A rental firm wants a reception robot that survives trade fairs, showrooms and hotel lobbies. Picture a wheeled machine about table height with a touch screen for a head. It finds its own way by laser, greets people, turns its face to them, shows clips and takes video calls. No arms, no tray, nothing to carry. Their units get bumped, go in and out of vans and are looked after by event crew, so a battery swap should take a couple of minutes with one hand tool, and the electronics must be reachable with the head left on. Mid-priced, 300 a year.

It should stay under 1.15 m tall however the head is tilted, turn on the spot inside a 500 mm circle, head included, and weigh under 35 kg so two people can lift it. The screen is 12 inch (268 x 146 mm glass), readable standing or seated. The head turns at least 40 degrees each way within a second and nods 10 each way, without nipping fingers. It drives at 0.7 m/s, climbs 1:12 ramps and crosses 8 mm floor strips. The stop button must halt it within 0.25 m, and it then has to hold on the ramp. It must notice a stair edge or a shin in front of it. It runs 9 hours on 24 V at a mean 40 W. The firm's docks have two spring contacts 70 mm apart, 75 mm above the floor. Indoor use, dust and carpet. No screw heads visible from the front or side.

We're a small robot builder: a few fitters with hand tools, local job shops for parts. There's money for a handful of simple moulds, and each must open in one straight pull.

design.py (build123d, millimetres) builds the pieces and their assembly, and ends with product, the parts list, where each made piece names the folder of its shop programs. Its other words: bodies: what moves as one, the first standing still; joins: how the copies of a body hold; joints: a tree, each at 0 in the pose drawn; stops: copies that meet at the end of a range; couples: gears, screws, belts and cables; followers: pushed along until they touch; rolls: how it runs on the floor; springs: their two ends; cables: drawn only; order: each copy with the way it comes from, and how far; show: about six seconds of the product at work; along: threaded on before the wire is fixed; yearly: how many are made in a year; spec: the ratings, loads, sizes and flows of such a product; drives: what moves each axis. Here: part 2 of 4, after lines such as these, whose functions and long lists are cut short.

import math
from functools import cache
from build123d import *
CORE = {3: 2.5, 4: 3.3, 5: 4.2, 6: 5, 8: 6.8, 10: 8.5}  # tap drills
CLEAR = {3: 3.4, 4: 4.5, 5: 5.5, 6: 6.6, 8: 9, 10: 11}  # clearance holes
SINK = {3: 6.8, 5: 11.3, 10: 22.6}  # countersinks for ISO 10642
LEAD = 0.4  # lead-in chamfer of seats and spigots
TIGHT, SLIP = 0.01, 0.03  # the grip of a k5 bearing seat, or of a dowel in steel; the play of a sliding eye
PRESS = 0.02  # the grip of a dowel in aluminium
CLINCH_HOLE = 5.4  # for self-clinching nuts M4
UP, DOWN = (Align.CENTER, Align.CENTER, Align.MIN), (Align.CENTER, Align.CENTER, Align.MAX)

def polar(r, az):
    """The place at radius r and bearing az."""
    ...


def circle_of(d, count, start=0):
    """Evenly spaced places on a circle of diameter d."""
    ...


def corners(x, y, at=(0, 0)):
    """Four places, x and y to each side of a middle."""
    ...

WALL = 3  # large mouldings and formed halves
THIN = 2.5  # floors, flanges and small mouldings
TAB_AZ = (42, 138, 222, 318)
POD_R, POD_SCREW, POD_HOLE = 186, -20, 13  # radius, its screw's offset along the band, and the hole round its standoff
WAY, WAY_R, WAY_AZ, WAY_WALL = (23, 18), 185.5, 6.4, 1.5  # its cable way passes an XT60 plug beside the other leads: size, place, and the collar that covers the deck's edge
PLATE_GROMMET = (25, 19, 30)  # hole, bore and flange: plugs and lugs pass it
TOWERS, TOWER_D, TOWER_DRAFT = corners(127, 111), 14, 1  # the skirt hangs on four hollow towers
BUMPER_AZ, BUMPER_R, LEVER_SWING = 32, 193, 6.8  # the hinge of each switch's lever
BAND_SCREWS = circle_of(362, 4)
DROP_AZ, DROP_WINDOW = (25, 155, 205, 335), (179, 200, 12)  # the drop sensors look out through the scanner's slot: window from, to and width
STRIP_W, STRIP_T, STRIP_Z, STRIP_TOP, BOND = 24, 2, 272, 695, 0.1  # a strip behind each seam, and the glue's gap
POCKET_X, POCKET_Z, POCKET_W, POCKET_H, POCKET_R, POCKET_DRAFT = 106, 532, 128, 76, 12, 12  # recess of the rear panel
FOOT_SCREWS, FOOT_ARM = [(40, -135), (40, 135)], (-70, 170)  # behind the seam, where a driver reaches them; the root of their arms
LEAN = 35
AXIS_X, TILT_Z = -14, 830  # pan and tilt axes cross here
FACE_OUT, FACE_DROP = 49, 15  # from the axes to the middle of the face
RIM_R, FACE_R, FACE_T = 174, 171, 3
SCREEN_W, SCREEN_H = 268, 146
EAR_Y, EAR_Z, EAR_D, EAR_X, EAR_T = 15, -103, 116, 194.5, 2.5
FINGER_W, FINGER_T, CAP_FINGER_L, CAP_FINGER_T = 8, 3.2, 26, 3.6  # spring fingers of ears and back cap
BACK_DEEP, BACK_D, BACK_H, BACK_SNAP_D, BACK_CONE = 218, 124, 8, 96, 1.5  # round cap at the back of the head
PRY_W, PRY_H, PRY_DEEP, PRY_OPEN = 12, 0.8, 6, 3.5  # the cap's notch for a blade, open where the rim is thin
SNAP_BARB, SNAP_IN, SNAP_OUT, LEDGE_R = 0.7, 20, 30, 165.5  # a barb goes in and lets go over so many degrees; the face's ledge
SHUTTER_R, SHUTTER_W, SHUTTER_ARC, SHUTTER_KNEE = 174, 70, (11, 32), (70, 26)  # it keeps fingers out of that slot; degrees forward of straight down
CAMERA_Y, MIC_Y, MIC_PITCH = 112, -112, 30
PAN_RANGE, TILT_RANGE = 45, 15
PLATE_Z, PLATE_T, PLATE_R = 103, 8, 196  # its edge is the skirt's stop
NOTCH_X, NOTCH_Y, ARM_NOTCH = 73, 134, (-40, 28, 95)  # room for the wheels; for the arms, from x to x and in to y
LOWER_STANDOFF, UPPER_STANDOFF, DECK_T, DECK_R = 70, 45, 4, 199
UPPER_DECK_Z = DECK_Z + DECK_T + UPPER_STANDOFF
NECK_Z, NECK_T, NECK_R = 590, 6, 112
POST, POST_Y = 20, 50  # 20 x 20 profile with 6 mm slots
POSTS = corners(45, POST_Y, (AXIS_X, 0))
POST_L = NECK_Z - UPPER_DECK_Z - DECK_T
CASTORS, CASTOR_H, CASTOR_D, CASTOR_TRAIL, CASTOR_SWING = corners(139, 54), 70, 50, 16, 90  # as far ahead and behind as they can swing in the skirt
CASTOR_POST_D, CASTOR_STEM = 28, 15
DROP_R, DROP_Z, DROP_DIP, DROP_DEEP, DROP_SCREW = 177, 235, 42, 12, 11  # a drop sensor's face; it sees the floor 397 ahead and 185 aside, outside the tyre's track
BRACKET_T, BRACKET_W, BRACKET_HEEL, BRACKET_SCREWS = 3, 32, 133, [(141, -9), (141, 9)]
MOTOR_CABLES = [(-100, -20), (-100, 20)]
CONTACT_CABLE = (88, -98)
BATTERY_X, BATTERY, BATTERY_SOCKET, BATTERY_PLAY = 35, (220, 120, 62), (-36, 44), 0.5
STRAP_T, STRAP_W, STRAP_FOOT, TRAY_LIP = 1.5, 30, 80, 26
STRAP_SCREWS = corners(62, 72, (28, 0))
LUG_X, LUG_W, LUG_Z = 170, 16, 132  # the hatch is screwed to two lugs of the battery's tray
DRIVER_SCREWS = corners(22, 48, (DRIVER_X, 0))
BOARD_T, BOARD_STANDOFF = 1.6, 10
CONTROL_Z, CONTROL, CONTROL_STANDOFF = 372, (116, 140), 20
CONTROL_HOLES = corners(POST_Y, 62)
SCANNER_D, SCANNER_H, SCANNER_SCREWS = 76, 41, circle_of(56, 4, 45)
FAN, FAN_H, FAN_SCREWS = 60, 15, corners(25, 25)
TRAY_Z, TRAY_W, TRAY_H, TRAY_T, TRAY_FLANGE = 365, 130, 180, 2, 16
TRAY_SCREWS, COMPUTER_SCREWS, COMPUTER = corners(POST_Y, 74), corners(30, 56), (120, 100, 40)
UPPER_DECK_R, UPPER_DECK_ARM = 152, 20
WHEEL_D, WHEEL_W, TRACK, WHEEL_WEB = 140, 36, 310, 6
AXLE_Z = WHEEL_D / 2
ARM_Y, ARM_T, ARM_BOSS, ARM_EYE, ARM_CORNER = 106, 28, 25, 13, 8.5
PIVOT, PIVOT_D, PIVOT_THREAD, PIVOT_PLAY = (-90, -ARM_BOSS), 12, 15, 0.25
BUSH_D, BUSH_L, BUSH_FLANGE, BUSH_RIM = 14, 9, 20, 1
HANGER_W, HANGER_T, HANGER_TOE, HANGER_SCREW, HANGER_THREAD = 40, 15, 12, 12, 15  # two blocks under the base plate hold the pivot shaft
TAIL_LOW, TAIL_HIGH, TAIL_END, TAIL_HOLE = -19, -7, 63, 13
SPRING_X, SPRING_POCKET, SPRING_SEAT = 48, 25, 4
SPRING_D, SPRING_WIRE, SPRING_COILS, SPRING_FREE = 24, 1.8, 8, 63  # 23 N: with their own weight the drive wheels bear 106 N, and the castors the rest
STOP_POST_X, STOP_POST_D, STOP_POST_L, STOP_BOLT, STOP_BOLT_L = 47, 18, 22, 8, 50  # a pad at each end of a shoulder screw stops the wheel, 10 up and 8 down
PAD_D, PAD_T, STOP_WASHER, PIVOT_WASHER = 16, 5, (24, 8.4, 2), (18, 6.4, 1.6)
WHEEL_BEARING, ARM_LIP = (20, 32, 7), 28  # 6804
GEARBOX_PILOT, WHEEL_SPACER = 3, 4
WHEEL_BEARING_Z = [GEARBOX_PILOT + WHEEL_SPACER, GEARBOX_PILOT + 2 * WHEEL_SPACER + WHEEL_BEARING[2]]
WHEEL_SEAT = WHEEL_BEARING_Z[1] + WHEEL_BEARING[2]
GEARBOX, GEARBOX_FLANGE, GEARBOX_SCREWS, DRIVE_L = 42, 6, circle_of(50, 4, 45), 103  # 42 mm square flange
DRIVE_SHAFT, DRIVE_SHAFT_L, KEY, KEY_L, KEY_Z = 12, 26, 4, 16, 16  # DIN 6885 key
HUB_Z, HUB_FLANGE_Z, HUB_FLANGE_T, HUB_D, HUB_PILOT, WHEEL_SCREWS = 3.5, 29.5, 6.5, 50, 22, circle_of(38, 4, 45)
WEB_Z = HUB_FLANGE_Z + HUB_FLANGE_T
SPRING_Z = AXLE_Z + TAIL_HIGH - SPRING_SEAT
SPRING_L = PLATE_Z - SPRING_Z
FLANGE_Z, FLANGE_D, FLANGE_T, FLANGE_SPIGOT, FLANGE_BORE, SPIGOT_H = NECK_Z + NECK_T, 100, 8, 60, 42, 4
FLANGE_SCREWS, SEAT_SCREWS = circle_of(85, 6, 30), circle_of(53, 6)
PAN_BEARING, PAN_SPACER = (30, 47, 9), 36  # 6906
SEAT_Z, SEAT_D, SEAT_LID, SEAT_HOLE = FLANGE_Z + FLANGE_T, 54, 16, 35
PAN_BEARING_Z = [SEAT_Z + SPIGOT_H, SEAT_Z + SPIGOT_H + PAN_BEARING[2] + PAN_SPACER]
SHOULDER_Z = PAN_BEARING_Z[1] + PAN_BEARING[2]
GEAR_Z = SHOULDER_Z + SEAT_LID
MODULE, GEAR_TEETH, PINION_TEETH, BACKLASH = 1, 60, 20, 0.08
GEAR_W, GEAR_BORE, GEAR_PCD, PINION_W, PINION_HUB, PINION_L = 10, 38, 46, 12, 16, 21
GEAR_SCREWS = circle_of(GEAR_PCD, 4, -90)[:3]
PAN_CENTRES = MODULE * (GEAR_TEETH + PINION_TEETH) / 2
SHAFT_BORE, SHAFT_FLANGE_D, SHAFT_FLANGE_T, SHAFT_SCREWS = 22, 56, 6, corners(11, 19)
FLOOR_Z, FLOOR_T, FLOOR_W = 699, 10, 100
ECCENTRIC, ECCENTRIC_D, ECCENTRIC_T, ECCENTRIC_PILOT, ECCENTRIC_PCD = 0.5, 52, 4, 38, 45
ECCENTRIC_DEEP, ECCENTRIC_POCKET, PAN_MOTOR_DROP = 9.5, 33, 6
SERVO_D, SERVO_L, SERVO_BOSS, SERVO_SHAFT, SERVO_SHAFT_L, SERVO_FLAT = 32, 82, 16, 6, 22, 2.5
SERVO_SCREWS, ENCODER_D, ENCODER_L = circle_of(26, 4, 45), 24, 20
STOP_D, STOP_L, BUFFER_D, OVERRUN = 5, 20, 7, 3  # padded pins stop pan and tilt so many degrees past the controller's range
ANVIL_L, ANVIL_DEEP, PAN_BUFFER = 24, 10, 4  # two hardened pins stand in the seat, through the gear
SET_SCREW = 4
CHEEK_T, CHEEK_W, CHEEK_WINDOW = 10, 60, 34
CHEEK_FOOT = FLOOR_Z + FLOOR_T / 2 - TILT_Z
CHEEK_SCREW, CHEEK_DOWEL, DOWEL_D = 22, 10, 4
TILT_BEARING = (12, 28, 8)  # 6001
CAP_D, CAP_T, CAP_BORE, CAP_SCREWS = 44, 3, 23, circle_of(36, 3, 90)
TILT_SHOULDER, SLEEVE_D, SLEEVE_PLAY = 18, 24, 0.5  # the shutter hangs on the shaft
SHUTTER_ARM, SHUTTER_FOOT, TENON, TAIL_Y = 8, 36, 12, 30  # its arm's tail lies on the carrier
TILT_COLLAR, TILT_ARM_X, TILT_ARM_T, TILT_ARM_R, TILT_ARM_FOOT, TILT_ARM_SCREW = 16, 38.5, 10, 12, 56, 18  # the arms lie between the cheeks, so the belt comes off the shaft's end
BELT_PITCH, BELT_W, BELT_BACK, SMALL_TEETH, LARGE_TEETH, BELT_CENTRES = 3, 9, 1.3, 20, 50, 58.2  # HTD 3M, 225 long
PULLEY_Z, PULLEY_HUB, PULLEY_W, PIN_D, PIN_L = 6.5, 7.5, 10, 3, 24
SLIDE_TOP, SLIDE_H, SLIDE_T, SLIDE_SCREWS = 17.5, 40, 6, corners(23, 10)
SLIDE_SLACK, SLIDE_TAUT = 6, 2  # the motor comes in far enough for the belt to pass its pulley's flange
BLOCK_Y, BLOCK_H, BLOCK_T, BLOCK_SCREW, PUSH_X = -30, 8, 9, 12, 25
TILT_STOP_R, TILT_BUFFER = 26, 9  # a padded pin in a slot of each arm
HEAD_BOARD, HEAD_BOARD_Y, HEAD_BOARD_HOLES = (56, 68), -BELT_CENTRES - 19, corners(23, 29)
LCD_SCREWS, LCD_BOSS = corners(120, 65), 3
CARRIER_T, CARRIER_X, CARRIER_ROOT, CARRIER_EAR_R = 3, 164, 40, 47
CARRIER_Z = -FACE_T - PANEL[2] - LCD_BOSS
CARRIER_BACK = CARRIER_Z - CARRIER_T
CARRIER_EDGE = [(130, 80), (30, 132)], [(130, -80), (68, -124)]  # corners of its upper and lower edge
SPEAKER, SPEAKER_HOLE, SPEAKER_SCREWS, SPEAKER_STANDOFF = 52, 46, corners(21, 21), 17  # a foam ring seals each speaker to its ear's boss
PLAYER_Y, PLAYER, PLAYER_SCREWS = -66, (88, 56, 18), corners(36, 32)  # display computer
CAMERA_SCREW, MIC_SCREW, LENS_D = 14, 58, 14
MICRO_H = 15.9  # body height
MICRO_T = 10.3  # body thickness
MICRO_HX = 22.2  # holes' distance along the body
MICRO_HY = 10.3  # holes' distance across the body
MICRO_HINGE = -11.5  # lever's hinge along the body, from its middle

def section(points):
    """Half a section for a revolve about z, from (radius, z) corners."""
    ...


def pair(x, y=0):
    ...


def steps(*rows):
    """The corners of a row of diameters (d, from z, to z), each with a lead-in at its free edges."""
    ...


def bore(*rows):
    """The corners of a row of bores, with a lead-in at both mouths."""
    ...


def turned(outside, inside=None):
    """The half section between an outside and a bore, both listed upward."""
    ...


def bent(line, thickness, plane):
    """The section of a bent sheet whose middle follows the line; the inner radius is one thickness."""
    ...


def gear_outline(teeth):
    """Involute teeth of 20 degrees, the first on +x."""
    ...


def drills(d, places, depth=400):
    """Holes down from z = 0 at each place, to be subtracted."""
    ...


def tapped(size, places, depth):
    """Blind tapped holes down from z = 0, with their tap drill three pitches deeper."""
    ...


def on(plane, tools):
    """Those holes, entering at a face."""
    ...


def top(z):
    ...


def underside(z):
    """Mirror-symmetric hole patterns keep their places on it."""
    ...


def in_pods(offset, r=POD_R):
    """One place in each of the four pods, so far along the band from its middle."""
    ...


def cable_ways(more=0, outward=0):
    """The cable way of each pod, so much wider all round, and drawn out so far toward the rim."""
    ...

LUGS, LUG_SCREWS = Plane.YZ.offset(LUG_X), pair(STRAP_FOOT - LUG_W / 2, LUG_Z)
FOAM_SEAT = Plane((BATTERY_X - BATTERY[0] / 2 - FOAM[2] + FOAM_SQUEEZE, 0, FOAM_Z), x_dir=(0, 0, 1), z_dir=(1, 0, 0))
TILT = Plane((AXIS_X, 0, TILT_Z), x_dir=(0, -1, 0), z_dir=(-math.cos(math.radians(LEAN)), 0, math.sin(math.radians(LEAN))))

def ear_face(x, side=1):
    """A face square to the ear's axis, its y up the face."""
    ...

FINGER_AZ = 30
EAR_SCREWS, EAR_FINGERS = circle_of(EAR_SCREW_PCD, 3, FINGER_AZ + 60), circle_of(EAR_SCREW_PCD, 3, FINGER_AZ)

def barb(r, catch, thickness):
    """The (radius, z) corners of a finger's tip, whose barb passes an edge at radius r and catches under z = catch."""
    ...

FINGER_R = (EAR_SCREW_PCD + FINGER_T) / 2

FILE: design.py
@cache
def make_back_cap():
    r, ring = BACK_D / 2, BACK_SNAP_D / 2 - 0.2
    inner, sweep = ring - CAP_FINGER_T, math.degrees(CAP_FINGER_L / ring)
    tip = barb(BACK_SNAP_D / 2, -WALL, CAP_FINGER_T + 0.2)
    with BuildPart() as cap:
        with BuildSketch(Plane.XZ):
            with BuildLine():
                Polyline((r, 1), (r, 0), (ring, 0), (ring, tip[0][1]), tip[0], (inner, 1.6))
                TangentArc((0, BACK_H - THIN), (inner, 1.6), tangent=(1, 0))
                Line((0, BACK_H - THIN), (0, BACK_H))
                TangentArc((0, BACK_H), (r, 1), tangent=(1, 0))
            make_face()
        revolve(axis=Axis.Z)
        catch = revolve(section([*tip, (inner, -WALL)]), Axis.Z, 5, mode=Mode.PRIVATE)
        slit = revolve(turned([(ring + 1, -1), (ring + 1, 0)], [(inner - 1, -1), (inner - 1, 0)]), Axis.Z, sweep + 2.5, mode=Mode.PRIVATE)
        with PolarLocations(0, 4, 45):  # four fingers are slit out of its ring, along it
            add(catch)
            add(slit, mode=Mode.SUBTRACT)
            Box(r, 1, 10, align=(Align.MIN, Align.MAX, Align.MAX), mode=Mode.SUBTRACT)
        with Locations((0, -r)):  # notch for a blade
            Box(PRY_W, 2 * PRY_DEEP, PRY_H, align=UP, mode=Mode.SUBTRACT)
            Box(PRY_W, 2 * PRY_OPEN, BACK_H, align=UP, mode=Mode.SUBTRACT)
    return cap.part


MICS = [(MIC_PITCH * (k - 1.5), MIC_Y) for k in range(4)]


@cache
def make_face_plate():
    with BuildPart() as plate:
        with BuildSketch():
            Circle(FACE_R)
            RectangleRounded(SCREEN_W + 0.6, SCREEN_H + 0.6, 1.5, mode=Mode.SUBTRACT)
            with Locations((0, CAMERA_Y)):
                Circle(3, mode=Mode.SUBTRACT)
            with Locations(*MICS):
                Circle(1.25, mode=Mode.SUBTRACT)
        extrude(amount=-FACE_T)
    return plate.part


# ======== Chassis, all

def plate(outline, thickness, holes, taps=()):
    """A flat plate on z = 0 with through holes (diameter, places) and tapped ones (size, places)."""
    with BuildPart() as part:
        extrude(outline, thickness)
        for d, places in [*holes, *taps]:
            with Locations(top(thickness)), Locations(*places):
                Hole(d / 2)
    return part.part


ARM_MIDDLE, HANGER_Y = ARM_Y + ARM_T / 2, ARM_Y - BUSH_RIM - PIVOT_PLAY - HANGER_T / 2
HANGERS, STOP_POSTS, SPRINGS = ([(x, -y), (x, y)] for x, y in ((PIVOT[0], HANGER_Y), (STOP_POST_X, ARM_MIDDLE), (SPRING_X, ARM_MIDDLE)))
HANGER_SCREWS = corners(HANGER_SCREW, HANGER_Y, (PIVOT[0], 0))
BUMPERS = [Plane((*polar(BUMPER_R, side * BUMPER_AZ), PLATE_Z - MICRO_T / 2), x_dir=(*polar(1, side * (BUMPER_AZ - 90)), 0), z_dir=(0, 0, side)).location for side in (1, -1)]
BUMPER_SWITCHES = [at * Pos(-MICRO_HINGE, -MICRO_H / 2 - 0.25, -MICRO_T / 2) for at in BUMPERS]
BUMPER_SCREWS = [tuple((at * Pos(k * MICRO_HX / 2, -k * MICRO_HY / 2)).position)[:2] for at in BUMPER_SWITCHES for k in (-1, 1)]
PLATE_CABLES = [*MOTOR_CABLES, CONTACT_CABLE]
BRACKETS = [Rot(0, 0, az + 180) for az in DROP_AZ]
BRACKET_AT = [tuple((at * Pos(place)).position)[:2] for at in BRACKETS for place in BRACKET_SCREWS]
BASE_PLATE_TAPS = [(4, TOWERS + STRAP_SCREWS), (3, BUMPER_SCREWS)]
SENSOR_DECK_TAPS = [(4, BAND_SCREWS + in_pods(POD_SCREW))]
UPPER_DECK_TAPS = [(4, FOOT_SCREWS + DRIVER_SCREWS + BRACKET_AT + [(AXIS_X + x, y) for x, y in FAN_SCREWS])]


@cache
def make_base_plate():
    with BuildSketch() as outline:
        Circle(PLATE_R)
        with Locations((0, -NOTCH_Y - 50), (0, NOTCH_Y + 50)):
            RectangleRounded(2 * NOTCH_X, 100, 8, mode=Mode.SUBTRACT)
        start, end, y = ARM_NOTCH
        with Locations(((start + end) / 2, -y - 50), ((start + end) / 2, y + 50)):
            RectangleRounded(end - start, 100, 4, mode=Mode.SUBTRACT)
        fillet([v for v in outline.vertices() if abs(v.Y) > NOTCH_Y - 1 and (start - 1 < v.X < end + 1 or abs(v.Y) > NOTCH_Y + 20)], 3)
    with BuildPart() as base:
        add(plate(outline.sketch, PLATE_T, [(CLEAR[6], in_pods(0) + HANGER_SCREWS + STOP_POSTS), (PLATE_GROMMET[0], PLATE_CABLES)], BASE_PLATE_TAPS))
        with Locations(top(PLATE_T)), Locations(*CASTORS):
            CounterSinkHole(CLEAR[10] / 2, SINK[10] / 2, counter_sink_angle=90)
    return base.part


@cache
def make_sensor_deck():
    with BuildSketch() as outline:
        Circle(DECK_R)
        add(cable_ways(WAY_WALL + 0.5, 20), mode=Mode.SUBTRACT)
        fillet([v for v in outline.vertices() if math.hypot(v.X, v.Y) > DECK_R - 0.1 and abs(v.Y) > 1], 2)
        with Locations((-115, 0), (115, 0)):  # air for the fan
            RectangleRounded(50, 110, 15, mode=Mode.SUBTRACT)
    return plate(outline.sketch, DECK_T, [(CLEAR[6], in_pods(0)), (CLEAR[3], SCANNER_SCREWS)], SENSOR_DECK_TAPS)


@cache
def make_upper_deck():
    with BuildSketch() as outline:
        Circle(UPPER_DECK_R)
        for az in TAB_AZ[:2]:
            SlotCenterToCenter(2 * POD_R, UPPER_DECK_ARM, rotation=az)
        fillet([v for v in outline.vertices() if abs(math.hypot(v.X, v.Y) - UPPER_DECK_R) < 0.1 and abs(v.Y) > 1], 8)
    return plate(outline.sketch, DECK_T, [(CLEAR[6], in_pods(0)), (CLEAR[5], POSTS), (FAN - 3, [(AXIS_X, 0)])], UPPER_DECK_TAPS)


@cache
def make_neck_plate():
    with BuildSketch() as outline:
        Circle(NECK_R)
        with Locations((POCKET_X - 25, 0)):  # the fan's air leaves here
            Rectangle(NECK_R, 2 * NECK_R, align=(Align.MIN, Align.CENTER), mode=Mode.SUBTRACT)
        fillet(outline.vertices(), 10)
    with BuildPart() as neck:
        add(plate(outline.sketch, NECK_T, [(FLANGE_SPIGOT + 0.3, [(AXIS_X, 0)]), (CLEAR[5], [(AXIS_X + x, y) for x, y in FLANGE_SCREWS])]))
        with Locations(top(NECK_T)), Locations(*POSTS):
            CounterSinkHole(CLEAR[5] / 2, SINK[5] / 2, counter_sink_angle=90)
    return neck.part


def post_section():
    with BuildSketch() as sketch:
        RectangleRounded(POST, POST, 1.5)
        with PolarLocations(POST / 2, 4):
            Polygon((1, -3.1), (1, 3.1), (-1.8, 3.1), (-1.8, 5.5), (-3.9, 5.5), (-6.5, 2.6), (-6.5, -2.6), (-3.9, -5.5), (-1.8, -5.5), (-1.8, -3.1), align=None, mode=Mode.SUBTRACT)
        Circle(CORE[5] / 2, mode=Mode.SUBTRACT)
    return sketch.sketch


POST_THREAD = 14


@cache
def make_post():
    with BuildPart() as post:
        extrude(post_section(), POST_L)
        for end in (top(POST_L), underside(0)):
            add(on(end, drills(5, [(0, 0)], POST_THREAD)), mode=Mode.SUBTRACT)
    return post.part


CASTOR_POST = steps((CASTOR_POST_D, 0, PLATE_Z - CASTOR_H))


@cache
def make_castor_post():
    with BuildPart() as post:
        revolve(turned(CASTOR_POST, bore((10, 0, PLATE_Z - CASTOR_H))), Axis.Z)  # tapped M10
    return post.part


PLATE_TOP = PLATE_Z + PLATE_T
FRAME_Z = UPPER_DECK_Z + DECK_T


@cache
def make_battery_tray():
    """The pack slides on it from the back, between two lugs, up to a lip."""
    z, lip, lug = STRAP_T / 2, FOAM_SEAT.origin.X - STRAP_T / 2, LUG_X - STRAP_T / 2
    with BuildPart() as tray:
        extrude(bent([(lip, TRAY_LIP), (lip, z), (lug, z), (lug, LUG_Z + LUG_W / 2 - PLATE_TOP)], STRAP_T, Plane.XZ), STRAP_FOOT, both=True)
        with BuildSketch():
            with Locations((LUG_X, 0)):
                RectangleRounded(16, 2 * (STRAP_FOOT - LUG_W), 2)
        extrude(amount=BATTERY[2], mode=Mode.SUBTRACT)
        add(on(top(STRAP_T), drills(CLEAR[4], STRAP_SCREWS)) + on(LUGS, drills(CLINCH_HOLE, [(y, z - PLATE_TOP) for y, z in LUG_SCREWS], STRAP_T)), mode=Mode.SUBTRACT)
    return tray.part


STRAP_TOP = BATTERY[2] + BATTERY_PLAY + STRAP_T


@cache
def make_battery_strap():
    y, low, high = BATTERY[1] / 2 + BATTERY_PLAY + STRAP_T / 2, STRAP_T / 2, STRAP_TOP - STRAP_T / 2
    with BuildPart() as strap:
        extrude(bent([(-STRAP_FOOT, low), (-y, low), (-y, high), (y, high), (y, low), (STRAP_FOOT, low)], STRAP_T, Plane.YZ), STRAP_W / 2, both=True)
        add(on(top(STRAP_T), drills(CLEAR[4], [(0, y) for _, y in STRAP_SCREWS[:2]])), mode=Mode.SUBTRACT)
    return strap.part


DROP_FACE = Plane((DROP_R, 0, DROP_Z - FRAME_Z), x_dir=(0, 1, 0), z_dir=(math.cos(math.radians(DROP_DIP)), 0, -math.sin(math.radians(DROP_DIP))))
DROP_SEAT = DROP_FACE.offset(-DROP_DEEP)


@cache
def make_drop_sensor_bracket():
    """Measured from the robot's axis, on the upper deck; its flange leans outward."""
    middle, slope = DROP_SEAT.offset(-BRACKET_T / 2).origin, DROP_SEAT.y_dir
    knee, end = middle + slope * (BRACKET_T / 2 - middle.Z) / slope.Z, middle + slope * 9
    with BuildPart() as bracket:
        extrude(bent([(BRACKET_HEEL, BRACKET_T / 2), (knee.X, knee.Z), (end.X, end.Z)], BRACKET_T, Plane.XZ), BRACKET_W / 2, both=True)
        add(on(top(BRACKET_T), drills(CLEAR[4], BRACKET_SCREWS)) + on(DROP_SEAT, drills(3, pair(DROP_SCREW), BRACKET_T) + drills(6, [(0, 0)], BRACKET_T)), mode=Mode.SUBTRACT)
    return bracket.part


@cache
def make_electronics_tray():
    y, z = TRAY_H / 2, TRAY_T / 2
    with BuildPart() as tray:
        extrude(bent([(-y, TRAY_FLANGE), (-y, z), (y, z), (y, TRAY_FLANGE)], TRAY_T, Plane.YZ), TRAY_W / 2, both=True)
        add(on(top(TRAY_T), drills(CLEAR[4], TRAY_SCREWS) + drills(CLINCH_HOLE, COMPUTER_SCREWS)), mode=Mode.SUBTRACT)
    return tray.part


CONTACT_STUD, CONTACT_HEAD, CONTACT_HEAD_H = 12, 18, 3
CONTACT = [(1.9, -CONTACT_STUD), (2.5, 0.6 - CONTACT_STUD), (2.5, 0), (CONTACT_HEAD / 2, 0), (CONTACT_HEAD / 2, CONTACT_HEAD_H - 1), (CONTACT_HEAD / 2 - 1, CONTACT_HEAD_H)]
CONTACT_RELIEF = (3.9, -2, 0)


def groove(d, z0, z1):
    return section([(d / 2, z0), (d / 2 + 3, z0), (d / 2 + 3, z1), (d / 2, z1)])


@cache
def make_docking_contact():
    with BuildPart() as contact:
        revolve(turned(CONTACT), Axis.Z)  # M5 stud
        revolve(groove(*CONTACT_RELIEF), Axis.Z, mode=Mode.SUBTRACT)
    return contact.part


def circuit_board(size, holes, d):
    with BuildSketch() as outline:
        RectangleRounded(*size, 3)
    return plate(outline.sketch, BOARD_T, [(d, holes)])


@cache
def make_control_board():
    return circuit_board(CONTROL, CONTROL_HOLES, 4.3)


@cache
def make_head_board():
    return circuit_board(HEAD_BOARD, HEAD_BOARD_HOLES, 3.2)


# ======== Wheel drives, all

GEARBOX_THREAD = 8
ARM_TAIL = Plane((SPRING_X, TAIL_HIGH, ARM_T / 2), x_dir=(1, 0, 0), z_dir=(0, 1, 0))


@cache
def make_left_swing_arm():
    """It carries motor and wheel; its tail lies under the spring."""
    x, y = PIVOT
    slope = math.atan2(ARM_BOSS - y, -ARM_BOSS - x) + math.asin(ARM_EYE / math.dist(PIVOT, (-ARM_BOSS, ARM_BOSS)))
    with BuildPart() as arm:
        with BuildSketch() as outline:
            tail = [(ARM_BOSS - 4, y), (ARM_BOSS + 8, TAIL_LOW), (TAIL_END, TAIL_LOW), (TAIL_END, TAIL_HIGH), (ARM_BOSS, TAIL_HIGH), (ARM_BOSS, ARM_BOSS), (-ARM_BOSS, ARM_BOSS)]
            Polygon(PIVOT, *tail, (x - ARM_EYE * math.sin(slope), y + ARM_EYE * math.cos(slope)), align=None)
            with Locations(PIVOT):
                Circle(ARM_EYE)
            for corner, r in zip([(x + ARM_EYE, y), *tail], (ARM_CORNER, ARM_CORNER, ARM_CORNER, 2, 2, ARM_CORNER, ARM_CORNER, ARM_CORNER)):
                fillet(outline.vertices().sort_by_distance(corner)[0], r)
        extrude(amount=ARM_T)
        revolve(turned(bore((WHEEL_BEARING[1], 0, WHEEL_SEAT), (ARM_LIP, WHEEL_SEAT, ARM_T))), Axis.Z, mode=Mode.SUBTRACT)
        with Locations(PIVOT):
            add(revolve(turned(bore((BUSH_D, 0, ARM_T))), Axis.Z, mode=Mode.PRIVATE), mode=Mode.SUBTRACT)
        add(on(underside(0), tapped(3, GEARBOX_SCREWS, GEARBOX_THREAD))
            + on(ARM_TAIL, drills(SPRING_POCKET, [(0, 0)], SPRING_SEAT) + drills(TAIL_HOLE, [(0, 0)])), mode=Mode.SUBTRACT)
    return arm.part


@cache
def make_right_swing_arm():
    with BuildPart() as arm:
        add(make_left_swing_arm())
        mirror(about=Plane.YZ, mode=Mode.REPLACE)
    return arm.part


PIVOT_Z = AXLE_Z + PIVOT[1]
HANGER_H, HANGER_BORE = PLATE_Z - PIVOT_Z, PIVOT_D + SLIP
HANGER_SIDE, HANGER_FRONT = Plane.XZ.offset(HANGER_T / 2), Plane((-HANGER_W / 2, 0, 0), z_dir=(-1, 0, 0))


@cache
def make_pivot_hanger():
    """Measured from the pivot's axis, z up."""
    with BuildPart() as hanger:
        with Locations(top(-HANGER_TOE)):
            Box(HANGER_W, HANGER_T, HANGER_TOE + HANGER_H, align=UP)
        with Locations(HANGER_SIDE):
            CounterSinkHole(HANGER_BORE / 2, HANGER_BORE / 2 + LEAD, counter_sink_angle=90)
        add(on(top(HANGER_H), tapped(6, pair(HANGER_SCREW), HANGER_THREAD)) + on(HANGER_FRONT, drills(6, [(0, 0)], HANGER_W / 2)), mode=Mode.SUBTRACT)
    return hanger.part


STOP_POST = steps((STOP_POST_D, 0, STOP_POST_L))
STOP_POST_Z = PLATE_Z - STOP_POST_L
PAD_Z = [STOP_POST_Z - PAD_T, STOP_POST_Z - STOP_BOLT_L + STOP_WASHER[2]]


def swing_to(pad_face, tail_face):
    """The angle at which a face of the tail meets the far edge of a pad; both heights are the robot's."""
    x, z = STOP_POST_X + PAD_D / 2 - PIVOT[0], pad_face - PIVOT_Z
    return round(math.degrees(math.atan2(z, x) - math.asin((tail_face - PIVOT_Z) / math.hypot(x, z))), 2)


BUMP, DROOP = swing_to(PAD_Z[0], SPRING_Z), swing_to(PAD_Z[1] + PAD_T, AXLE_Z + TAIL_LOW)


@cache
def make_stop_post():
    """It also centres the spring."""
    with BuildPart() as post:
        revolve(turned(STOP_POST, bore((6, 0, STOP_POST_L))), Axis.Z)  # tapped M6
    return post.part


HUB_END, HUB_SHOULDER = WEB_Z + WHEEL_WEB - 1, 23.6
HUB = steps((WHEEL_BEARING[0] + TIGHT, HUB_Z, WHEEL_SEAT), (HUB_SHOULDER, WHEEL_SEAT, HUB_FLANGE_Z), (HUB_D, HUB_FLANGE_Z, WEB_Z), (HUB_PILOT - 0.05, WEB_Z, HUB_END))
HUB_BORE = bore((DRIVE_SHAFT, HUB_Z, HUB_END))
HUB_GROOVE = (19, WHEEL_BEARING_Z[0] - 1.35, WHEEL_BEARING_Z[0] - 0.05)  # DIN 471 20
KEYWAY = DRIVE_SHAFT / 2 + 1.8


@cache
def make_wheel_hub():
    with BuildPart() as hub:
        revolve(turned(HUB, HUB_BORE), Axis.Z)
        revolve(groove(*HUB_GROOVE), Axis.Z, mode=Mode.SUBTRACT)
        Box(KEYWAY, KEY, 2 * HUB_END, align=(Align.MIN, Align.CENTER, Align.MIN), mode=Mode.SUBTRACT)
        add(on(top(WEB_Z), drills(5, WHEEL_SCREWS, HUB_FLANGE_T)), mode=Mode.SUBTRACT)
    return hub.part


WHEEL_SPACER_RING = steps((WHEEL_BEARING[1] - 0.1, 0, WHEEL_SPACER)), bore((ARM_LIP, 0, WHEEL_SPACER))
WHEEL_SLEEVE = steps((HUB_SHOULDER, 0, WHEEL_SPACER)), bore((WHEEL_BEARING[0] + 0.1, 0, WHEEL_SPACER))  # between the inner rings: no press goes through the balls


@cache
def make_wheel_spacer():
    with BuildPart() as ring:
        revolve(turned(*WHEEL_SPACER_RING), Axis.Z)
    return ring.part


@cache
def make_wheel_sleeve():
    with BuildPart() as sleeve:
        revolve(turned(*WHEEL_SLEEVE), Axis.Z)
    return sleeve.part


@cache
def tube(outer, inner, length):
    with BuildPart() as part:
        with BuildSketch():
            Circle(outer / 2)
            Circle(inner / 2, mode=Mode.SUBTRACT)
        extrude(amount=length)
    return part.part


def make_suspension_spring():
    return tube(SPRING_D, SPRING_D - 2 * SPRING_WIRE, SPRING_L)


# ======== Pan, all

MOUNTING_FLANGE = (steps((FLANGE_SPIGOT, -SPIGOT_H, 0), (FLANGE_D, 0, FLANGE_T), (PAN_BEARING[1] - 0.04, FLANGE_T, FLANGE_T + SPIGOT_H - 0.1)),
                   bore((FLANGE_BORE, -SPIGOT_H, FLANGE_T + SPIGOT_H - 0.1)))


@cache
def make_mounting_flange():
    with BuildPart() as flange:
        revolve(turned(*MOUNTING_FLANGE), Axis.Z)
        add(on(top(FLANGE_T), drills(5, FLANGE_SCREWS) + drills(CLEAR[3], SEAT_SCREWS)), mode=Mode.SUBTRACT)
    return flange.part


PAN_STOP = polar(GEAR_PCD / 2, 0)
ANVIL_AZ = PAN_RANGE + OVERRUN + 2 * math.degrees(math.asin((BUFFER_D + STOP_D) / (2 * GEAR_PCD)))
ANVILS = [polar(GEAR_PCD / 2, side * ANVIL_AZ) for side in (-1, 1)]
SEAT_H, SEAT_DEEP, SEAT_THREAD, GEAR_THREAD = GEAR_Z - SEAT_Z, SHOULDER_Z - SEAT_Z, 9, 7
BEARING_SEAT = (steps((FLANGE_SPIGOT, 0, 14), (SEAT_D, 14, SEAT_H), (GEAR_BORE - 0.04, SEAT_H, SEAT_H + 3)),
                bore((PAN_BEARING[1], 0, SEAT_DEEP), (FLANGE_BORE, SEAT_DEEP, SEAT_DEEP + 1), (SEAT_HOLE, SEAT_DEEP + 1, SEAT_H + 3)))


@cache
def make_bearing_seat():
    with BuildPart() as seat:
        revolve(turned(*BEARING_SEAT), Axis.Z)
        add(on(underside(0), tapped(3, SEAT_SCREWS, SEAT_THREAD)) + on(top(SEAT_H), tapped(3, GEAR_SCREWS, GEAR_THREAD) + drills(STOP_D - PRESS, ANVILS, ANVIL_DEEP + 1)), mode=Mode.SUBTRACT)
    return seat.part


PAN_SPACER_RING = steps((PAN_BEARING[1] - 0.1, 0, PAN_SPACER)), bore((FLANGE_BORE, 0, PAN_SPACER))
PAN_SLEEVE = steps((SEAT_HOLE - 0.5, 0, PAN_SPACER)), bore((PAN_BEARING[0] + 0.1, 0, PAN_SPACER))  # between the inner rings


@cache
def make_pan_spacer():
    with BuildPart() as ring:
        revolve(turned(*PAN_SPACER_RING), Axis.Z)
    return ring.part


@cache
def make_pan_sleeve():
    with BuildPart() as sleeve:
        revolve(turned(*PAN_SLEEVE), Axis.Z)
    return sleeve.part


SHAFT_Z = PAN_BEARING_Z[0] - 5
SHAFT_H = FLOOR_Z - SHAFT_Z
HOLLOW_SHAFT = (steps((PAN_BEARING[0] + TIGHT, 0, SHOULDER_Z - SHAFT_Z), (SEAT_HOLE - 1, SHOULDER_Z - SHAFT_Z, SHAFT_H - SHAFT_FLANGE_T),
                      (SHAFT_FLANGE_D, SHAFT_H - SHAFT_FLANGE_T, SHAFT_H), (PAN_BEARING[0] - 0.04, SHAFT_H, SHAFT_H + 3)), bore((SHAFT_BORE, 0, SHAFT_H + 3)))

SHAFT_GROOVE = (28.6, 3.35, 4.95)  # DIN 471 30


@cache
def make_hollow_shaft():
    with BuildPart() as shaft:
        revolve(turned(*HOLLOW_SHAFT), Axis.Z)
        revolve(groove(*SHAFT_GROOVE), Axis.Z, mode=Mode.SUBTRACT)
        add(on(top(SHAFT_H), drills(4, SHAFT_SCREWS, SHAFT_FLANGE_T) + drills(STOP_D - TIGHT, [PAN_STOP], SHAFT_FLANGE_T)), mode=Mode.SUBTRACT)
    return shaft.part


GEAR_TIP, PINION_TIP = MODULE * (GEAR_TEETH / 2 + 1), MODULE * (PINION_TEETH / 2 + 1)
GEAR_BLANK = [(GEAR_TIP, 0), (GEAR_TIP, GEAR_W)], bore((GEAR_BORE, 0, GEAR_W))
PINION_BLANK = [(PINION_TIP, 0), (PINION_TIP, PINION_W), (PINION_HUB / 2, PINION_W), (PINION_HUB / 2, PINION_L - LEAD), (PINION_HUB / 2 - LEAD, PINION_L)], bore((SERVO_SHAFT, 0, PINION_L))
PINION_SCREW = Plane((PINION_HUB / 2, 0, (PINION_W + PINION_L) / 2), z_dir=(1, 0, 0))


@cache
def make_fixed_gear():
    with BuildPart() as gear:
        extrude(gear_outline(GEAR_TEETH), GEAR_W)
        revolve(turned(GEAR_BLANK[1]), Axis.Z, mode=Mode.SUBTRACT)
        add(on(top(GEAR_W), drills(CLEAR[3], GEAR_SCREWS) + drills(STOP_D + 0.1, ANVILS)), mode=Mode.SUBTRACT)
    return gear.part


@cache
def make_pinion():
    with BuildPart() as pinion:
        extrude(gear_outline(PINION_TEETH), PINION_W)
        revolve(turned(PINION_BLANK[0][2:]), Axis.Z)
        revolve(turned(PINION_BLANK[1]), Axis.Z, mode=Mode.SUBTRACT)
        add(on(PINION_SCREW, drills(SET_SCREW, [(0, 0)], PINION_HUB / 2)), mode=Mode.SUBTRACT)
    return pinion.part


ECCENTRIC_AT = (PAN_CENTRES, -ECCENTRIC)
ECCENTRIC_BLANK = steps((ECCENTRIC_PILOT - 0.05, -ECCENTRIC_DEEP, 0), (ECCENTRIC_D, 0, ECCENTRIC_T))
ECCENTRIC_HOLES = circle_of(ECCENTRIC_PCD, 12)  # each step of 30 degrees moves the pinion by up to 0.25
ECCENTRIC_SCREWS = [(ECCENTRIC_AT[0] + x, ECCENTRIC_AT[1] + y) for x, y in ECCENTRIC_HOLES[::4]]
PAN_MOTOR_SCREWS = [(x, y + ECCENTRIC) for x, y in SERVO_SCREWS]


@cache
def make_eccentric_flange():
    with BuildPart() as flange:
        revolve(turned(ECCENTRIC_BLANK), Axis.Z)
        add(on(top(ECCENTRIC_T), drills(CLEAR[3], ECCENTRIC_HOLES) + drills(SERVO_BOSS, [(0, ECCENTRIC)]) + drills(ECCENTRIC_POCKET, [(0, ECCENTRIC)], ECCENTRIC_T + PAN_MOTOR_DROP)), mode=Mode.SUBTRACT)
        with Locations(underside(-ECCENTRIC_DEEP)), Locations(*[(x, -y) for x, y in PAN_MOTOR_SCREWS]):
            CounterSinkHole(CLEAR[3] / 2, SINK[3] / 2, ECCENTRIC_DEEP - PAN_MOTOR_DROP, 90)
    return flange.part


FLOOR_SIDES = [Plane((0, side * FLOOR_W / 2, FLOOR_T / 2), x_dir=(-side, 0, 0), z_dir=(0, side, 0)) for side in (-1, 1)]
FLOOR_BORES = [((0, 0), PAN_BEARING[0]), (ECCENTRIC_AT, ECCENTRIC_PILOT)]
CHEEK_THREAD, DOWEL_L = 11.5, 16


@cache
def make_frame_floor():
    nose = PAN_CENTRES + CHEEK_W / 2
    with BuildPart() as floor:
        with BuildSketch() as outline:
            edge = [(-CHEEK_W / 2, FLOOR_W / 2), (CHEEK_W / 2, FLOOR_W / 2), (nose, 20)]
            Polygon(*[(x, -y) for x, y in edge], *edge[::-1], align=None)
            fillet(outline.vertices().group_by(Axis.X)[-1], 15)
        extrude(amount=FLOOR_T)
        for at, d in FLOOR_BORES:
            with Locations(at):
                add(revolve(turned(bore((d, 0, FLOOR_T))), Axis.Z, mode=Mode.PRIVATE), mode=Mode.SUBTRACT)
        add(on(top(FLOOR_T), drills(CLEAR[4], SHAFT_SCREWS) + drills(3, ECCENTRIC_SCREWS)), mode=Mode.SUBTRACT)
        add(on(top(FLOOR_T), drills(STOP_D + SLIP, [PAN_STOP])), mode=Mode.SUBTRACT)  # the stop pin also clocks it
        for side in FLOOR_SIDES:
            add(on(side, tapped(4, pair(CHEEK_SCREW), CHEEK_THREAD) + drills(DOWEL_D - PRESS, pair(CHEEK_DOWEL), DOWEL_L / 2 + 1)), mode=Mode.SUBTRACT)
    return floor.part


# ======== Tilt, all

SLIDE_TRAVEL, SLIDE_MIDDLE = SLIDE_SLACK + SLIDE_TAUT, (SLIDE_SLACK - SLIDE_TAUT) / 2
SLIDE_AT = [(x, y - BELT_CENTRES) for x, y in SLIDE_SCREWS]
HEAD_BOARD_AT = [(x, y + HEAD_BOARD_Y) for x, y in HEAD_BOARD_HOLES]
TILT_STOP = (TILT_STOP_R * math.cos(math.radians(LEAN)), TILT_STOP_R * math.sin(math.radians(LEAN)))
CHEEK_TAPS = [(3, CAP_SCREWS + SLIDE_AT + HEAD_BOARD_AT[::2]), (4, pair(BLOCK_SCREW, BLOCK_Y))]
CHEEK_REAMS = [(DOWEL_D + SLIP, pair(CHEEK_DOWEL, CHEEK_FOOT)), (STOP_D - PRESS, pair(*TILT_STOP))]  # the cheek slips over dowels that are tight in the floor


@cache
def make_frame_cheek():
    with BuildPart() as cheek:
        with BuildSketch():
            Circle(CHEEK_W / 2)
            Rectangle(CHEEK_W, FLOOR_T / 2 - CHEEK_FOOT, align=DOWN[1:])
            with Locations((0, SLIDE_MIDDLE - BELT_CENTRES)):
                SlotCenterToCenter(SLIDE_TRAVEL, CHEEK_WINDOW, rotation=90, mode=Mode.SUBTRACT)
        extrude(amount=-CHEEK_T)
        revolve(turned(bore((TILT_BEARING[1], -CHEEK_T, 0))), Axis.Z, mode=Mode.SUBTRACT)
        for d, places in [*CHEEK_TAPS, *CHEEK_REAMS, (CLEAR[4], pair(CHEEK_SCREW, CHEEK_FOOT))]:
            add(drills(d, places), mode=Mode.SUBTRACT)
    return cheek.part


CAP_PILOT = CHEEK_T - TILT_BEARING[2] - 0.1
BEARING_CAP = steps((TILT_BEARING[1] - 0.05, -CAP_PILOT, 0), (CAP_D, 0, CAP_T)), bore((CAP_BORE, -CAP_PILOT, CAP_T))


@cache
def make_bearing_cap():
    with BuildPart() as cap:
        revolve(turned(*BEARING_CAP), Axis.Z)
        add(on(top(CAP_T), drills(CLEAR[3], CAP_SCREWS)), mode=Mode.SUBTRACT)
    return cap.part


CHEEK_X = FLOOR_W / 2 + CHEEK_T
TILT_ENDS = -CHEEK_X, CHEEK_X + PULLEY_Z + PULLEY_HUB + PULLEY_W + 2
TILT_SHAFT = steps((TILT_BEARING[0] + TIGHT, TILT_ENDS[0], -FLOOR_W / 2), (TILT_COLLAR, -FLOOR_W / 2, -TILT_ARM_X), (TILT_SHOULDER, -TILT_ARM_X, TILT_ARM_X),
                   (TILT_COLLAR, TILT_ARM_X, FLOOR_W / 2), (TILT_BEARING[0] + TIGHT, FLOOR_W / 2, TILT_ENDS[1]))
TILT_PINS = [-TILT_ARM_X - TILT_ARM_T / 2, TILT_ARM_X + TILT_ARM_T / 2, CHEEK_X + PULLEY_Z + PULLEY_HUB / 2]


@cache
def make_tilt_shaft():
    with BuildPart() as shaft:
        revolve(turned(TILT_SHAFT), Axis.Z)
        add(on(Plane.YZ.offset(TILT_COLLAR), drills(PIN_D, [(0, z) for z in TILT_PINS])), mode=Mode.SUBTRACT)
    return shaft.part


TILT_ARM_L, TILT_ARM_THREAD, TILT_ARM_BORE = FACE_OUT + CARRIER_BACK, 7, TILT_COLLAR + SLIP
TILT_ARM_SOLE = Plane((TILT_ARM_L, 0, 0), x_dir=(0, 1, 0), z_dir=(1, 0, 0))
TILT_ARM_BACK = Plane((-TILT_ARM_R, 0, 0), z_dir=(-1, 0, 0))
TILT_SLOT_W = BUFFER_D + 1
TILT_SLOT = TILT_RANGE + OVERRUN - math.degrees(0.5 / TILT_STOP_R)


@cache
def make_tilt_arm():
    with BuildPart() as arm:
        with BuildSketch():
            slope = math.radians(32)
            edge = [(-TILT_ARM_R * math.sin(slope), TILT_ARM_R * math.cos(slope)), ((TILT_ARM_FOOT / 2 * math.cos(slope) - TILT_ARM_R) / math.sin(slope), TILT_ARM_FOOT / 2), (TILT_ARM_L, TILT_ARM_FOOT / 2)]
            Polygon(*[(x, -y) for x, y in edge], *edge[::-1], align=None)
            Circle(TILT_ARM_R)
            SlotArc(Edge.make_circle(TILT_STOP_R, start_angle=-TILT_SLOT, end_angle=TILT_SLOT), TILT_SLOT_W, mode=Mode.SUBTRACT)
        extrude(amount=TILT_ARM_T / 2, both=True)
        revolve(turned(bore((TILT_ARM_BORE, -TILT_ARM_T / 2, TILT_ARM_T / 2))), Axis.Z, mode=Mode.SUBTRACT)
        add(on(TILT_ARM_SOLE, tapped(4, pair(TILT_ARM_SCREW), TILT_ARM_THREAD)) + on(TILT_ARM_BACK, drills(PIN_D, [(0, 0)], PIN_L + 1)), mode=Mode.SUBTRACT)
    return arm.part


def below_axis(r, angle):
    """The place so far from the tilt axis and so many degrees forward of straight down, as x and z."""
    return -r * math.sin(math.radians(angle)), -r * math.cos(math.radians(angle))


def shutter_ring(r0, r1, length):
    """A piece of a ring about the tilt axis, so long on the shutter's radius and centred on it, as x and z."""
    half = math.degrees(length / 2 / SHUTTER_R)
    with BuildSketch() as ring:
        with BuildLine():
            arcs = [CenterArc((0, 0), r, -90 - sum(SHUTTER_ARC) / 2 - half, 2 * half) for r in (r0, r1)]
            for end in (0, 1):
                Line(arcs[0] @ end, arcs[1] @ end)
        make_face()
    return ring.sketch


SHUTTER_L = SHUTTER_R * math.radians(SHUTTER_ARC[1] - SHUTTER_ARC[0])
SLEEVE_END = TILT_ARM_X - SLEEVE_PLAY / 2
SHUTTER_SLEEVE = steps((SLEEVE_D + 3, -SLEEVE_END, -SHUTTER_ARM / 2), (SLEEVE_D - BOND, -SHUTTER_ARM / 2, SLEEVE_END))


@cache
def make_neck_shutter():
    """Its weight keeps it over the front of the neck's slot as the head looks up; as the head nods, it stays against the bearing seat."""
    with BuildPart() as shutter:
        extrude(shutter_ring(SHUTTER_R - THIN, SHUTTER_R, SHUTTER_L), SHUTTER_W / 2, both=True)
        extrude(shutter_ring(SHUTTER_R - THIN - 1, SHUTTER_R + 1, TENON + 2 * BOND), SHUTTER_ARM / 2 + BOND, both=True, mode=Mode.SUBTRACT)
    return shutter.part


@cache
def make_shutter_arm():
    inner, tail = SHUTTER_R - THIN, TILT.y_dir * TAIL_Y + TILT.z_dir * (TILT_ARM_L - SHUTTER_ARM / 2)
    with BuildPart() as arm:
        with BuildSketch():
            add(bent([(0, 0), below_axis(*SHUTTER_KNEE), below_axis(inner - 3, sum(SHUTTER_ARC) / 2)], SHUTTER_ARM + 2, Plane.XY))
            add(shutter_ring(inner - SHUTTER_ARM, inner, SHUTTER_FOOT))
            add(shutter_ring(inner, SHUTTER_R - 0.2, TENON))
            SlotCenterPoint((tail.X / 2, tail.Z / 2), (tail.X, tail.Z), SHUTTER_ARM)
            Circle(SLEEVE_D / 2 + 6)
            Circle(SLEEVE_D / 2, mode=Mode.SUBTRACT)
        extrude(amount=SHUTTER_ARM)
    return arm.part


@cache
def make_shutter_sleeve():
    with BuildPart() as sleeve:
        revolve(turned(SHUTTER_SLEEVE, bore((TILT_SHOULDER + SLEEVE_PLAY, -SLEEVE_END, SLEEVE_END))), Axis.Z)
    return sleeve.part


@cache
def make_tension_flange():
    with BuildPart() as flange:
        with BuildSketch():
            with Locations((0, SLIDE_TOP)):
                RectangleRounded(CHEEK_W, SLIDE_H, 2, align=DOWN[1:])
            Circle(SERVO_BOSS / 2, mode=Mode.SUBTRACT)
            with Locations((0, -SLIDE_MIDDLE)), Locations(*SLIDE_SCREWS):
                SlotCenterToCenter(SLIDE_TRAVEL, CLEAR[3], rotation=90, mode=Mode.SUBTRACT)
        extrude(amount=SLIDE_T)
        with Locations(top(SLIDE_T)), Locations(*SERVO_SCREWS):
            CounterSinkHole(CLEAR[3] / 2, SINK[3] / 2, counter_sink_angle=90)
    return flange.part


BLOCK_TOP = Plane((0, BLOCK_H / 2, BLOCK_T / 2), x_dir=(1, 0, 0), z_dir=(0, 1, 0))


@cache
def make_tension_block():
    with BuildPart() as block:
        Box(CHEEK_W, BLOCK_H, BLOCK_T, align=UP)
        add(on(top(BLOCK_T), drills(CLEAR[4], pair(BLOCK_SCREW))) + on(BLOCK_TOP, drills(4, pair(PUSH_X))), mode=Mode.SUBTRACT)
    return block.part


PLAYER_AT = [(x, y + PLAYER_Y) for x, y in PLAYER_SCREWS]
CARRIER_TAPS = PLAYER_AT + pair(CAMERA_SCREW, CAMERA_Y) + pair(MIC_SCREW, MIC_Y)
TILT_ARM_SCREWS = corners(TILT_ARM_X + TILT_ARM_T / 2, TILT_ARM_SCREW, (0, FACE_DROP))


@cache
def make_screen_carrier():
    x, z, flat = CARRIER_X - CARRIER_T / 2, CARRIER_Z - CARRIER_T / 2, CARRIER_X - 2 * CARRIER_T - 3
    with BuildPart() as carrier:
        extrude(bent([(-x, EAR_Z), (-x, z), (x, z), (x, EAR_Z)], CARRIER_T, Plane.XZ.offset(-EAR_Y)), CARRIER_ROOT, both=True)
        with BuildSketch(top(CARRIER_BACK)):
            upper, lower = CARRIER_EDGE
            edge = [*lower[::-1], (flat, EAR_Y - CARRIER_ROOT), (flat, EAR_Y + CARRIER_ROOT), *upper]
            Polygon(*edge, *[(-x, y) for x, y in edge[::-1]], align=None)
        extrude(amount=CARRIER_T)
        for side in (-1, 1):  # ear plates for the speakers and the shells' screws
            with BuildSketch(ear_face(CARRIER_X, side)):
                Circle(CARRIER_EAR_R)
            extrude(amount=-CARRIER_T)
            with BuildSketch(ear_face(CARRIER_X, side)), PolarLocations(FINGER_R, 3, FINGER_AZ):  # the ear's fingers catch here
                RectangleRounded(FINGER_T + SNAP_BARB + 0.5, FINGER_W + 2, 0.8, align=(Align.MAX, Align.CENTER))
            extrude(amount=-CARRIER_T, mode=Mode.SUBTRACT)
            add(on(ear_face(CARRIER_X, side), drills(SPEAKER_HOLE, [(0, 0)], CARRIER_T) + drills(CLINCH_HOLE, EAR_SCREWS, CARRIER_T) + drills(3, SPEAKER_SCREWS, CARRIER_T)), mode=Mode.SUBTRACT)
        for d, places in [(3, CARRIER_TAPS), (CLEAR[3], LCD_SCREWS), (CLEAR[4], TILT_ARM_SCREWS), (LENS_D + 1, [(0, CAMERA_Y)]), (10, [(0, MIC_Y)]), (30, [(0, -12)]), (40, pair(48, 82))]:
            add(on(top(CARRIER_Z), drills(d, places, CARRIER_T)), mode=Mode.SUBTRACT)
    return carrier.part



@cache
def make_cap_screw(size, length):
    """ISO 4762."""
    head, key = {3: (5.5, 2.5), 4: (7, 3), 5: (8.5, 4), 6: (10, 5)}[size]
    return screw(size, length, [(head / 2, 0), (head / 2, 0.9 * size), (head / 2 - 0.1 * size, size), (0, size)], key, size)


@cache
def make_button_screw(size, length):
    """ISO 7380."""
    head, key, high = {3: (5.7, 2, 1.65), 4: (7.6, 2.5, 2.2), 5: (9.5, 3, 2.75), 6: (10.5, 4, 3.3)}[size]
    return screw(size, length, [(head / 2, 0), (head / 2, 0.15 * high), (0.38 * head, 0.7 * high), (0.24 * head, high), (0, high)], key, high)


@cache
def make_sunk_screw(size, length):
    """ISO 10642."""
    return screw(size, length, [(size / 2, -0.62 * size), (1.12 * size, 0), (0, 0)], {3: 2, 5: 3, 10: 6}[size], 0)


@cache
def make_set_screw(size=SET_SCREW, length=5):
    """ISO 4026."""
    return screw(size, length, [(0, 0)], size / 2, 0)


STOP_BOLT_THREAD = 11


@cache
def make_stop_bolt():
    """ISO 7379, from the end of its shoulder."""
    head = [(3, -2.6), (2.3, -2), (2.3, 0), (STOP_BOLT / 2, 0), (STOP_BOLT / 2, STOP_BOLT_L), (6.5, STOP_BOLT_L), (6.5, STOP_BOLT_L + 5), (6, STOP_BOLT_L + 5.5), (0, STOP_BOLT_L + 5.5)]
    return screw(6, STOP_BOLT_THREAD, head, 4, STOP_BOLT_L + 5.5)


def screw(size, length, head, key, high):
    neck = [(size / 2, min(head[0][1], 0))] if head[0][0] != size / 2 else []
    with BuildPart() as part:
        revolve(section([(0, -length), (0.38 * size, -length), (size / 2, 0.12 * size - length), *neck, *head]), Axis.Z)
        with BuildSketch(top(high)):
            RegularPolygon(key / 2, 6, major_radius=False)
        extrude(amount=-0.4 * size, mode=Mode.SUBTRACT)
    return part.part


PIVOT_END = ARM_Y + ARM_T + BUSH_RIM + PIVOT_PLAY


@cache
def make_pivot_shaft():
    with BuildPart() as shaft:
        revolve(turned(steps((PIVOT_D, -PIVOT_END, PIVOT_END))), Axis.Z)
        for end in (top(PIVOT_END), underside(-PIVOT_END)):
            add(on(end, drills(6, [(0, 0)], PIVOT_THREAD)), mode=Mode.SUBTRACT)
    return shaft.part


@cache
def make_hexagon(flats, length, size, stud=0):
    """A nut, or a standoff tapped at both ends or with a stud below."""
    with BuildPart() as part:
        with BuildSketch():
            RegularPolygon(flats / 2, 6, major_radius=False)
        extrude(amount=length)
        add(on(top(length), drills(size, [(0, 0)], min(2.5 * size, length))), mode=Mode.SUBTRACT)
        Cylinder(size / 2, stud, align=DOWN) if stud else Cylinder(size / 2, 2.5 * size, align=UP, mode=Mode.SUBTRACT)
    return part.part


@cache
def make_pin(d, length):
    with BuildPart() as pin:
        revolve(turned(steps((d, 0, length))), Axis.Z)
    return pin.part


@cache
def make_circlip(groove_d, outer, thickness, gap):
    with BuildPart() as clip:
        add(tube(outer, groove_d, thickness))
        Box(outer, gap, thickness, align=(Align.MIN, Align.CENTER, Align.MIN), mode=Mode.SUBTRACT)
    return clip.part


def make_inner_ring(bearing):
    d, outer, width = bearing
    return tube(d + 0.32 * (outer - d), d, width)


@cache
def make_outer_ring(bearing):
    d, outer, width = bearing
    shield, race = (d + 0.32 * (outer - d)) / 2 + 0.1, (outer - 0.32 * (outer - d)) / 2
    with BuildPart() as ring:
        revolve(turned([(outer / 2, 0), (outer / 2, width)], [(race, 0), (race, 0.3), (shield, 0.3), (shield, width - 0.3), (race, width - 0.3), (race, width)]), Axis.Z)
    return ring.part


@cache
def make_pivot_bush():
    with BuildPart() as bush:
        revolve(turned(steps((BUSH_D, BUSH_RIM - BUSH_L, 0))[:2] + [(BUSH_D / 2, 0), (BUSH_FLANGE / 2, 0), (BUSH_FLANGE / 2, BUSH_RIM)], bore((PIVOT_D + 0.06, BUSH_RIM - BUSH_L, BUSH_RIM))), Axis.Z)
    return bush.part


@cache
def make_wheel_motor():
    with BuildPart() as motor:
        revolve(turned(steps((36, -DRIVE_L, -92), (40, -92, -74), (43, -74, -46), (GEARBOX, -46, -GEARBOX_FLANGE), (WHEEL_BEARING[1] - 0.04, -GEARBOX_FLANGE, GEARBOX_PILOT - 0.1))), Axis.Z)  # encoder, brake, motor, gearbox, pilot
        with BuildSketch():
            RectangleRounded(GEARBOX, GEARBOX, 3)
        extrude(amount=-GEARBOX_FLANGE)
        add(drills(CLEAR[3], GEARBOX_SCREWS, GEARBOX_FLANGE) + on(top(GEARBOX_PILOT), drills(DRIVE_SHAFT + 0.1, [(0, 0)], GEARBOX_PILOT + 12)) + on(top(-8), drills(24, [(0, 0)], 4)), mode=Mode.SUBTRACT)
    return motor.part


@cache
def make_key():
    with BuildPart() as key:
        with BuildSketch(Plane.YZ.offset(DRIVE_SHAFT / 2 - 2.5)):
            with Locations((0, KEY_Z)):
                SlotOverall(KEY_L, KEY, rotation=90)
        extrude(amount=KEY)
    return key.part


@cache
def make_wheel_motor_shaft():
    with BuildPart() as shaft:
        revolve(turned(steps((23, -11.95, -8.05), (DRIVE_SHAFT - 0.02, -8.05, DRIVE_SHAFT_L))), Axis.Z)  # planet carrier and shaft
        add(make_key(), mode=Mode.SUBTRACT)
    return shaft.part


TYRE_Z, RIM_D = TRACK / 2 - WHEEL_W / 2 - ARM_Y - WEB_Z, 114


@cache
def make_wheel_rim():
    r, z0, z1 = RIM_D / 2, TYRE_Z, TYRE_Z + WHEEL_W
    with BuildPart() as rim:
        revolve(turned([(r, z0), (r, z1)], [(r - 4, z0), (r - 4, 0), (HUB_PILOT / 2, 0), (HUB_PILOT / 2, WHEEL_WEB), (r - 6, WHEEL_WEB), (r - 4, z1)]), Axis.Z)
        add(on(top(WHEEL_WEB), drills(CLEAR[5], WHEEL_SCREWS) + drills(20, circle_of(78, 6))), mode=Mode.SUBTRACT)
    return rim.part


@cache
def make_tyre():
    with BuildPart() as tyre:
        with Locations((0, 0, TYRE_Z)):
            add(tube(WHEEL_D, RIM_D, WHEEL_W))
        fillet(tyre.edges().filter_by(GeomType.CIRCLE).group_by(SortBy.RADIUS)[-1], 7)
    return tyre.part


CASTOR_AXLE = Plane((CASTOR_TRAIL, 0, CASTOR_D / 2 - CASTOR_H), z_dir=(0, 1, 0))


@cache
def make_castor_head():
    with BuildPart() as head:
        revolve(turned([(8.5, -8.4), (8.5, -6.4), (6, -6.4), (6, -4), (18, -4), (18, -1.5), (16.5, 0), (5, 0), (5, CASTOR_STEM - 1), (4, CASTOR_STEM)]), Axis.Z)
    return head.part


@cache
def make_castor_fork():
    x, _, z = CASTOR_AXLE.origin
    with BuildPart() as fork:
        with BuildSketch(Plane.XZ):
            Polygon((-12, -4.2), (-12, -8), (x - 6.5, z - 4.5), (x + 7.8, z), (12, -4.2), align=None)
            with Locations((x, z)):
                Circle(7.9)
        extrude(amount=13, both=True)
        Box(100, 22, 100, align=DOWN, mode=Mode.SUBTRACT)
        with Locations((0, 0, -6.2)):
            add(tube(36, 12.2, 2))
        with Locations(CASTOR_AXLE):
            Cylinder(3, 28)
    return fork.part


@cache
def make_castor_wheel():
    with BuildPart() as wheel:
        with Locations(CASTOR_AXLE):
            Cylinder(CASTOR_D / 2, 18)
            fillet(wheel.edges().filter_by(GeomType.CIRCLE), 3.6)
            Cylinder(7, 21.6)
            Cylinder(3.1, 22, mode=Mode.SUBTRACT)
    return wheel.part


@cache
def make_head_motor():
    with BuildPart() as motor:
        revolve(turned(steps((ENCODER_D, -SERVO_L - ENCODER_L, -SERVO_L), (SERVO_D - 1, -SERVO_L, -40), (SERVO_D, -40, 0), (SERVO_BOSS - 0.04, 0, 2))), Axis.Z)  # encoder, motor, gearbox, boss
        add(drills(3, SERVO_SCREWS, 6) + on(top(2), drills(SERVO_SHAFT + 0.1, [(0, 0)], 10)) + on(top(-5), drills(14, [(0, 0)], 3)), mode=Mode.SUBTRACT)
    return motor.part


@cache
def make_head_motor_shaft():
    with BuildPart() as shaft:
        revolve(turned(steps((13, -7.95, -5.05), (SERVO_SHAFT - 0.02, -5.05, SERVO_SHAFT_L))), Axis.Z)  # planet carrier and shaft
        with Locations((SERVO_FLAT, 0, 6)):
            Box(SERVO_SHAFT, SERVO_SHAFT, SERVO_SHAFT_L, align=(Align.MIN, Align.CENTER, Align.MIN), mode=Mode.SUBTRACT)
    return shaft.part


def pulley_radius(teeth):
    return teeth * BELT_PITCH / (2 * math.pi) - 0.38


def pulley(teeth, hub, bore_d, hole, across):
    """An HTD pulley, drawn to its tips, with a hole across its hub."""
    r, z = pulley_radius(teeth), PULLEY_HUB + 1
    with BuildPart() as part:
        revolve(turned([(hub / 2, 0), (hub / 2, PULLEY_HUB), (r + 2.5, PULLEY_HUB), (r + 2.5, z), (r, z), (r, z + PULLEY_W), (r + 2.5, z + PULLEY_W), (r + 2.5, z + PULLEY_W + 1)],
                       bore((bore_d, 0, z + PULLEY_W + 1))), Axis.Z)
        add(on(Plane.YZ.offset(hub / 2), drills(hole, [(0, PULLEY_HUB / 2)], across)), mode=Mode.SUBTRACT)
    return part.part


@cache
def make_motor_pulley():
    return pulley(SMALL_TEETH, PINION_HUB, SERVO_SHAFT, SET_SCREW, PINION_HUB / 2)


@cache
def make_tilt_pulley():
    return pulley(LARGE_TEETH, PIN_L, TILT_BEARING[0] + TIGHT + SLIP, PIN_D, PIN_L)


@cache
def make_tilt_belt():
    lean = math.asin((pulley_radius(LARGE_TEETH) - pulley_radius(SMALL_TEETH)) / BELT_CENTRES)
    with BuildPart() as belt:
        with BuildSketch():
            for more, mode in ((BELT_BACK, Mode.ADD), (0.02, Mode.SUBTRACT)):
                wheels = [(0, pulley_radius(LARGE_TEETH) + more), (-BELT_CENTRES, pulley_radius(SMALL_TEETH) + more)]
                edge = [(r * math.cos(lean), y - r * math.sin(lean)) for y, r in wheels]
                Polygon(*edge[::-1], *[(-x, y) for x, y in edge], align=None, mode=mode)
                for y, r in wheels:
                    with Locations((0, y)):
                        Circle(r, mode=mode)
        extrude(amount=BELT_W)
    return belt.part


def case(size, base, screws, d, fins=0):
    """A box of electronics on a mounting plate (x, y, thickness), with cooling fins along y."""
    with BuildPart() as box:
        with BuildSketch():
            RectangleRounded(*base[:2], 3)
            with Locations(*screws):
                Circle(d / 2, mode=Mode.SUBTRACT)
        extrude(amount=base[2])
        with BuildSketch():
            RectangleRounded(*size[:2], 2)
        extrude(amount=size[2])
        if fins:
            with Locations(top(size[2])), GridLocations((size[0] - 6) / fins, 0, fins, 1):
                Box((size[0] - 6) / fins - 2, size[1], 7, align=DOWN, mode=Mode.SUBTRACT)
    return box.part
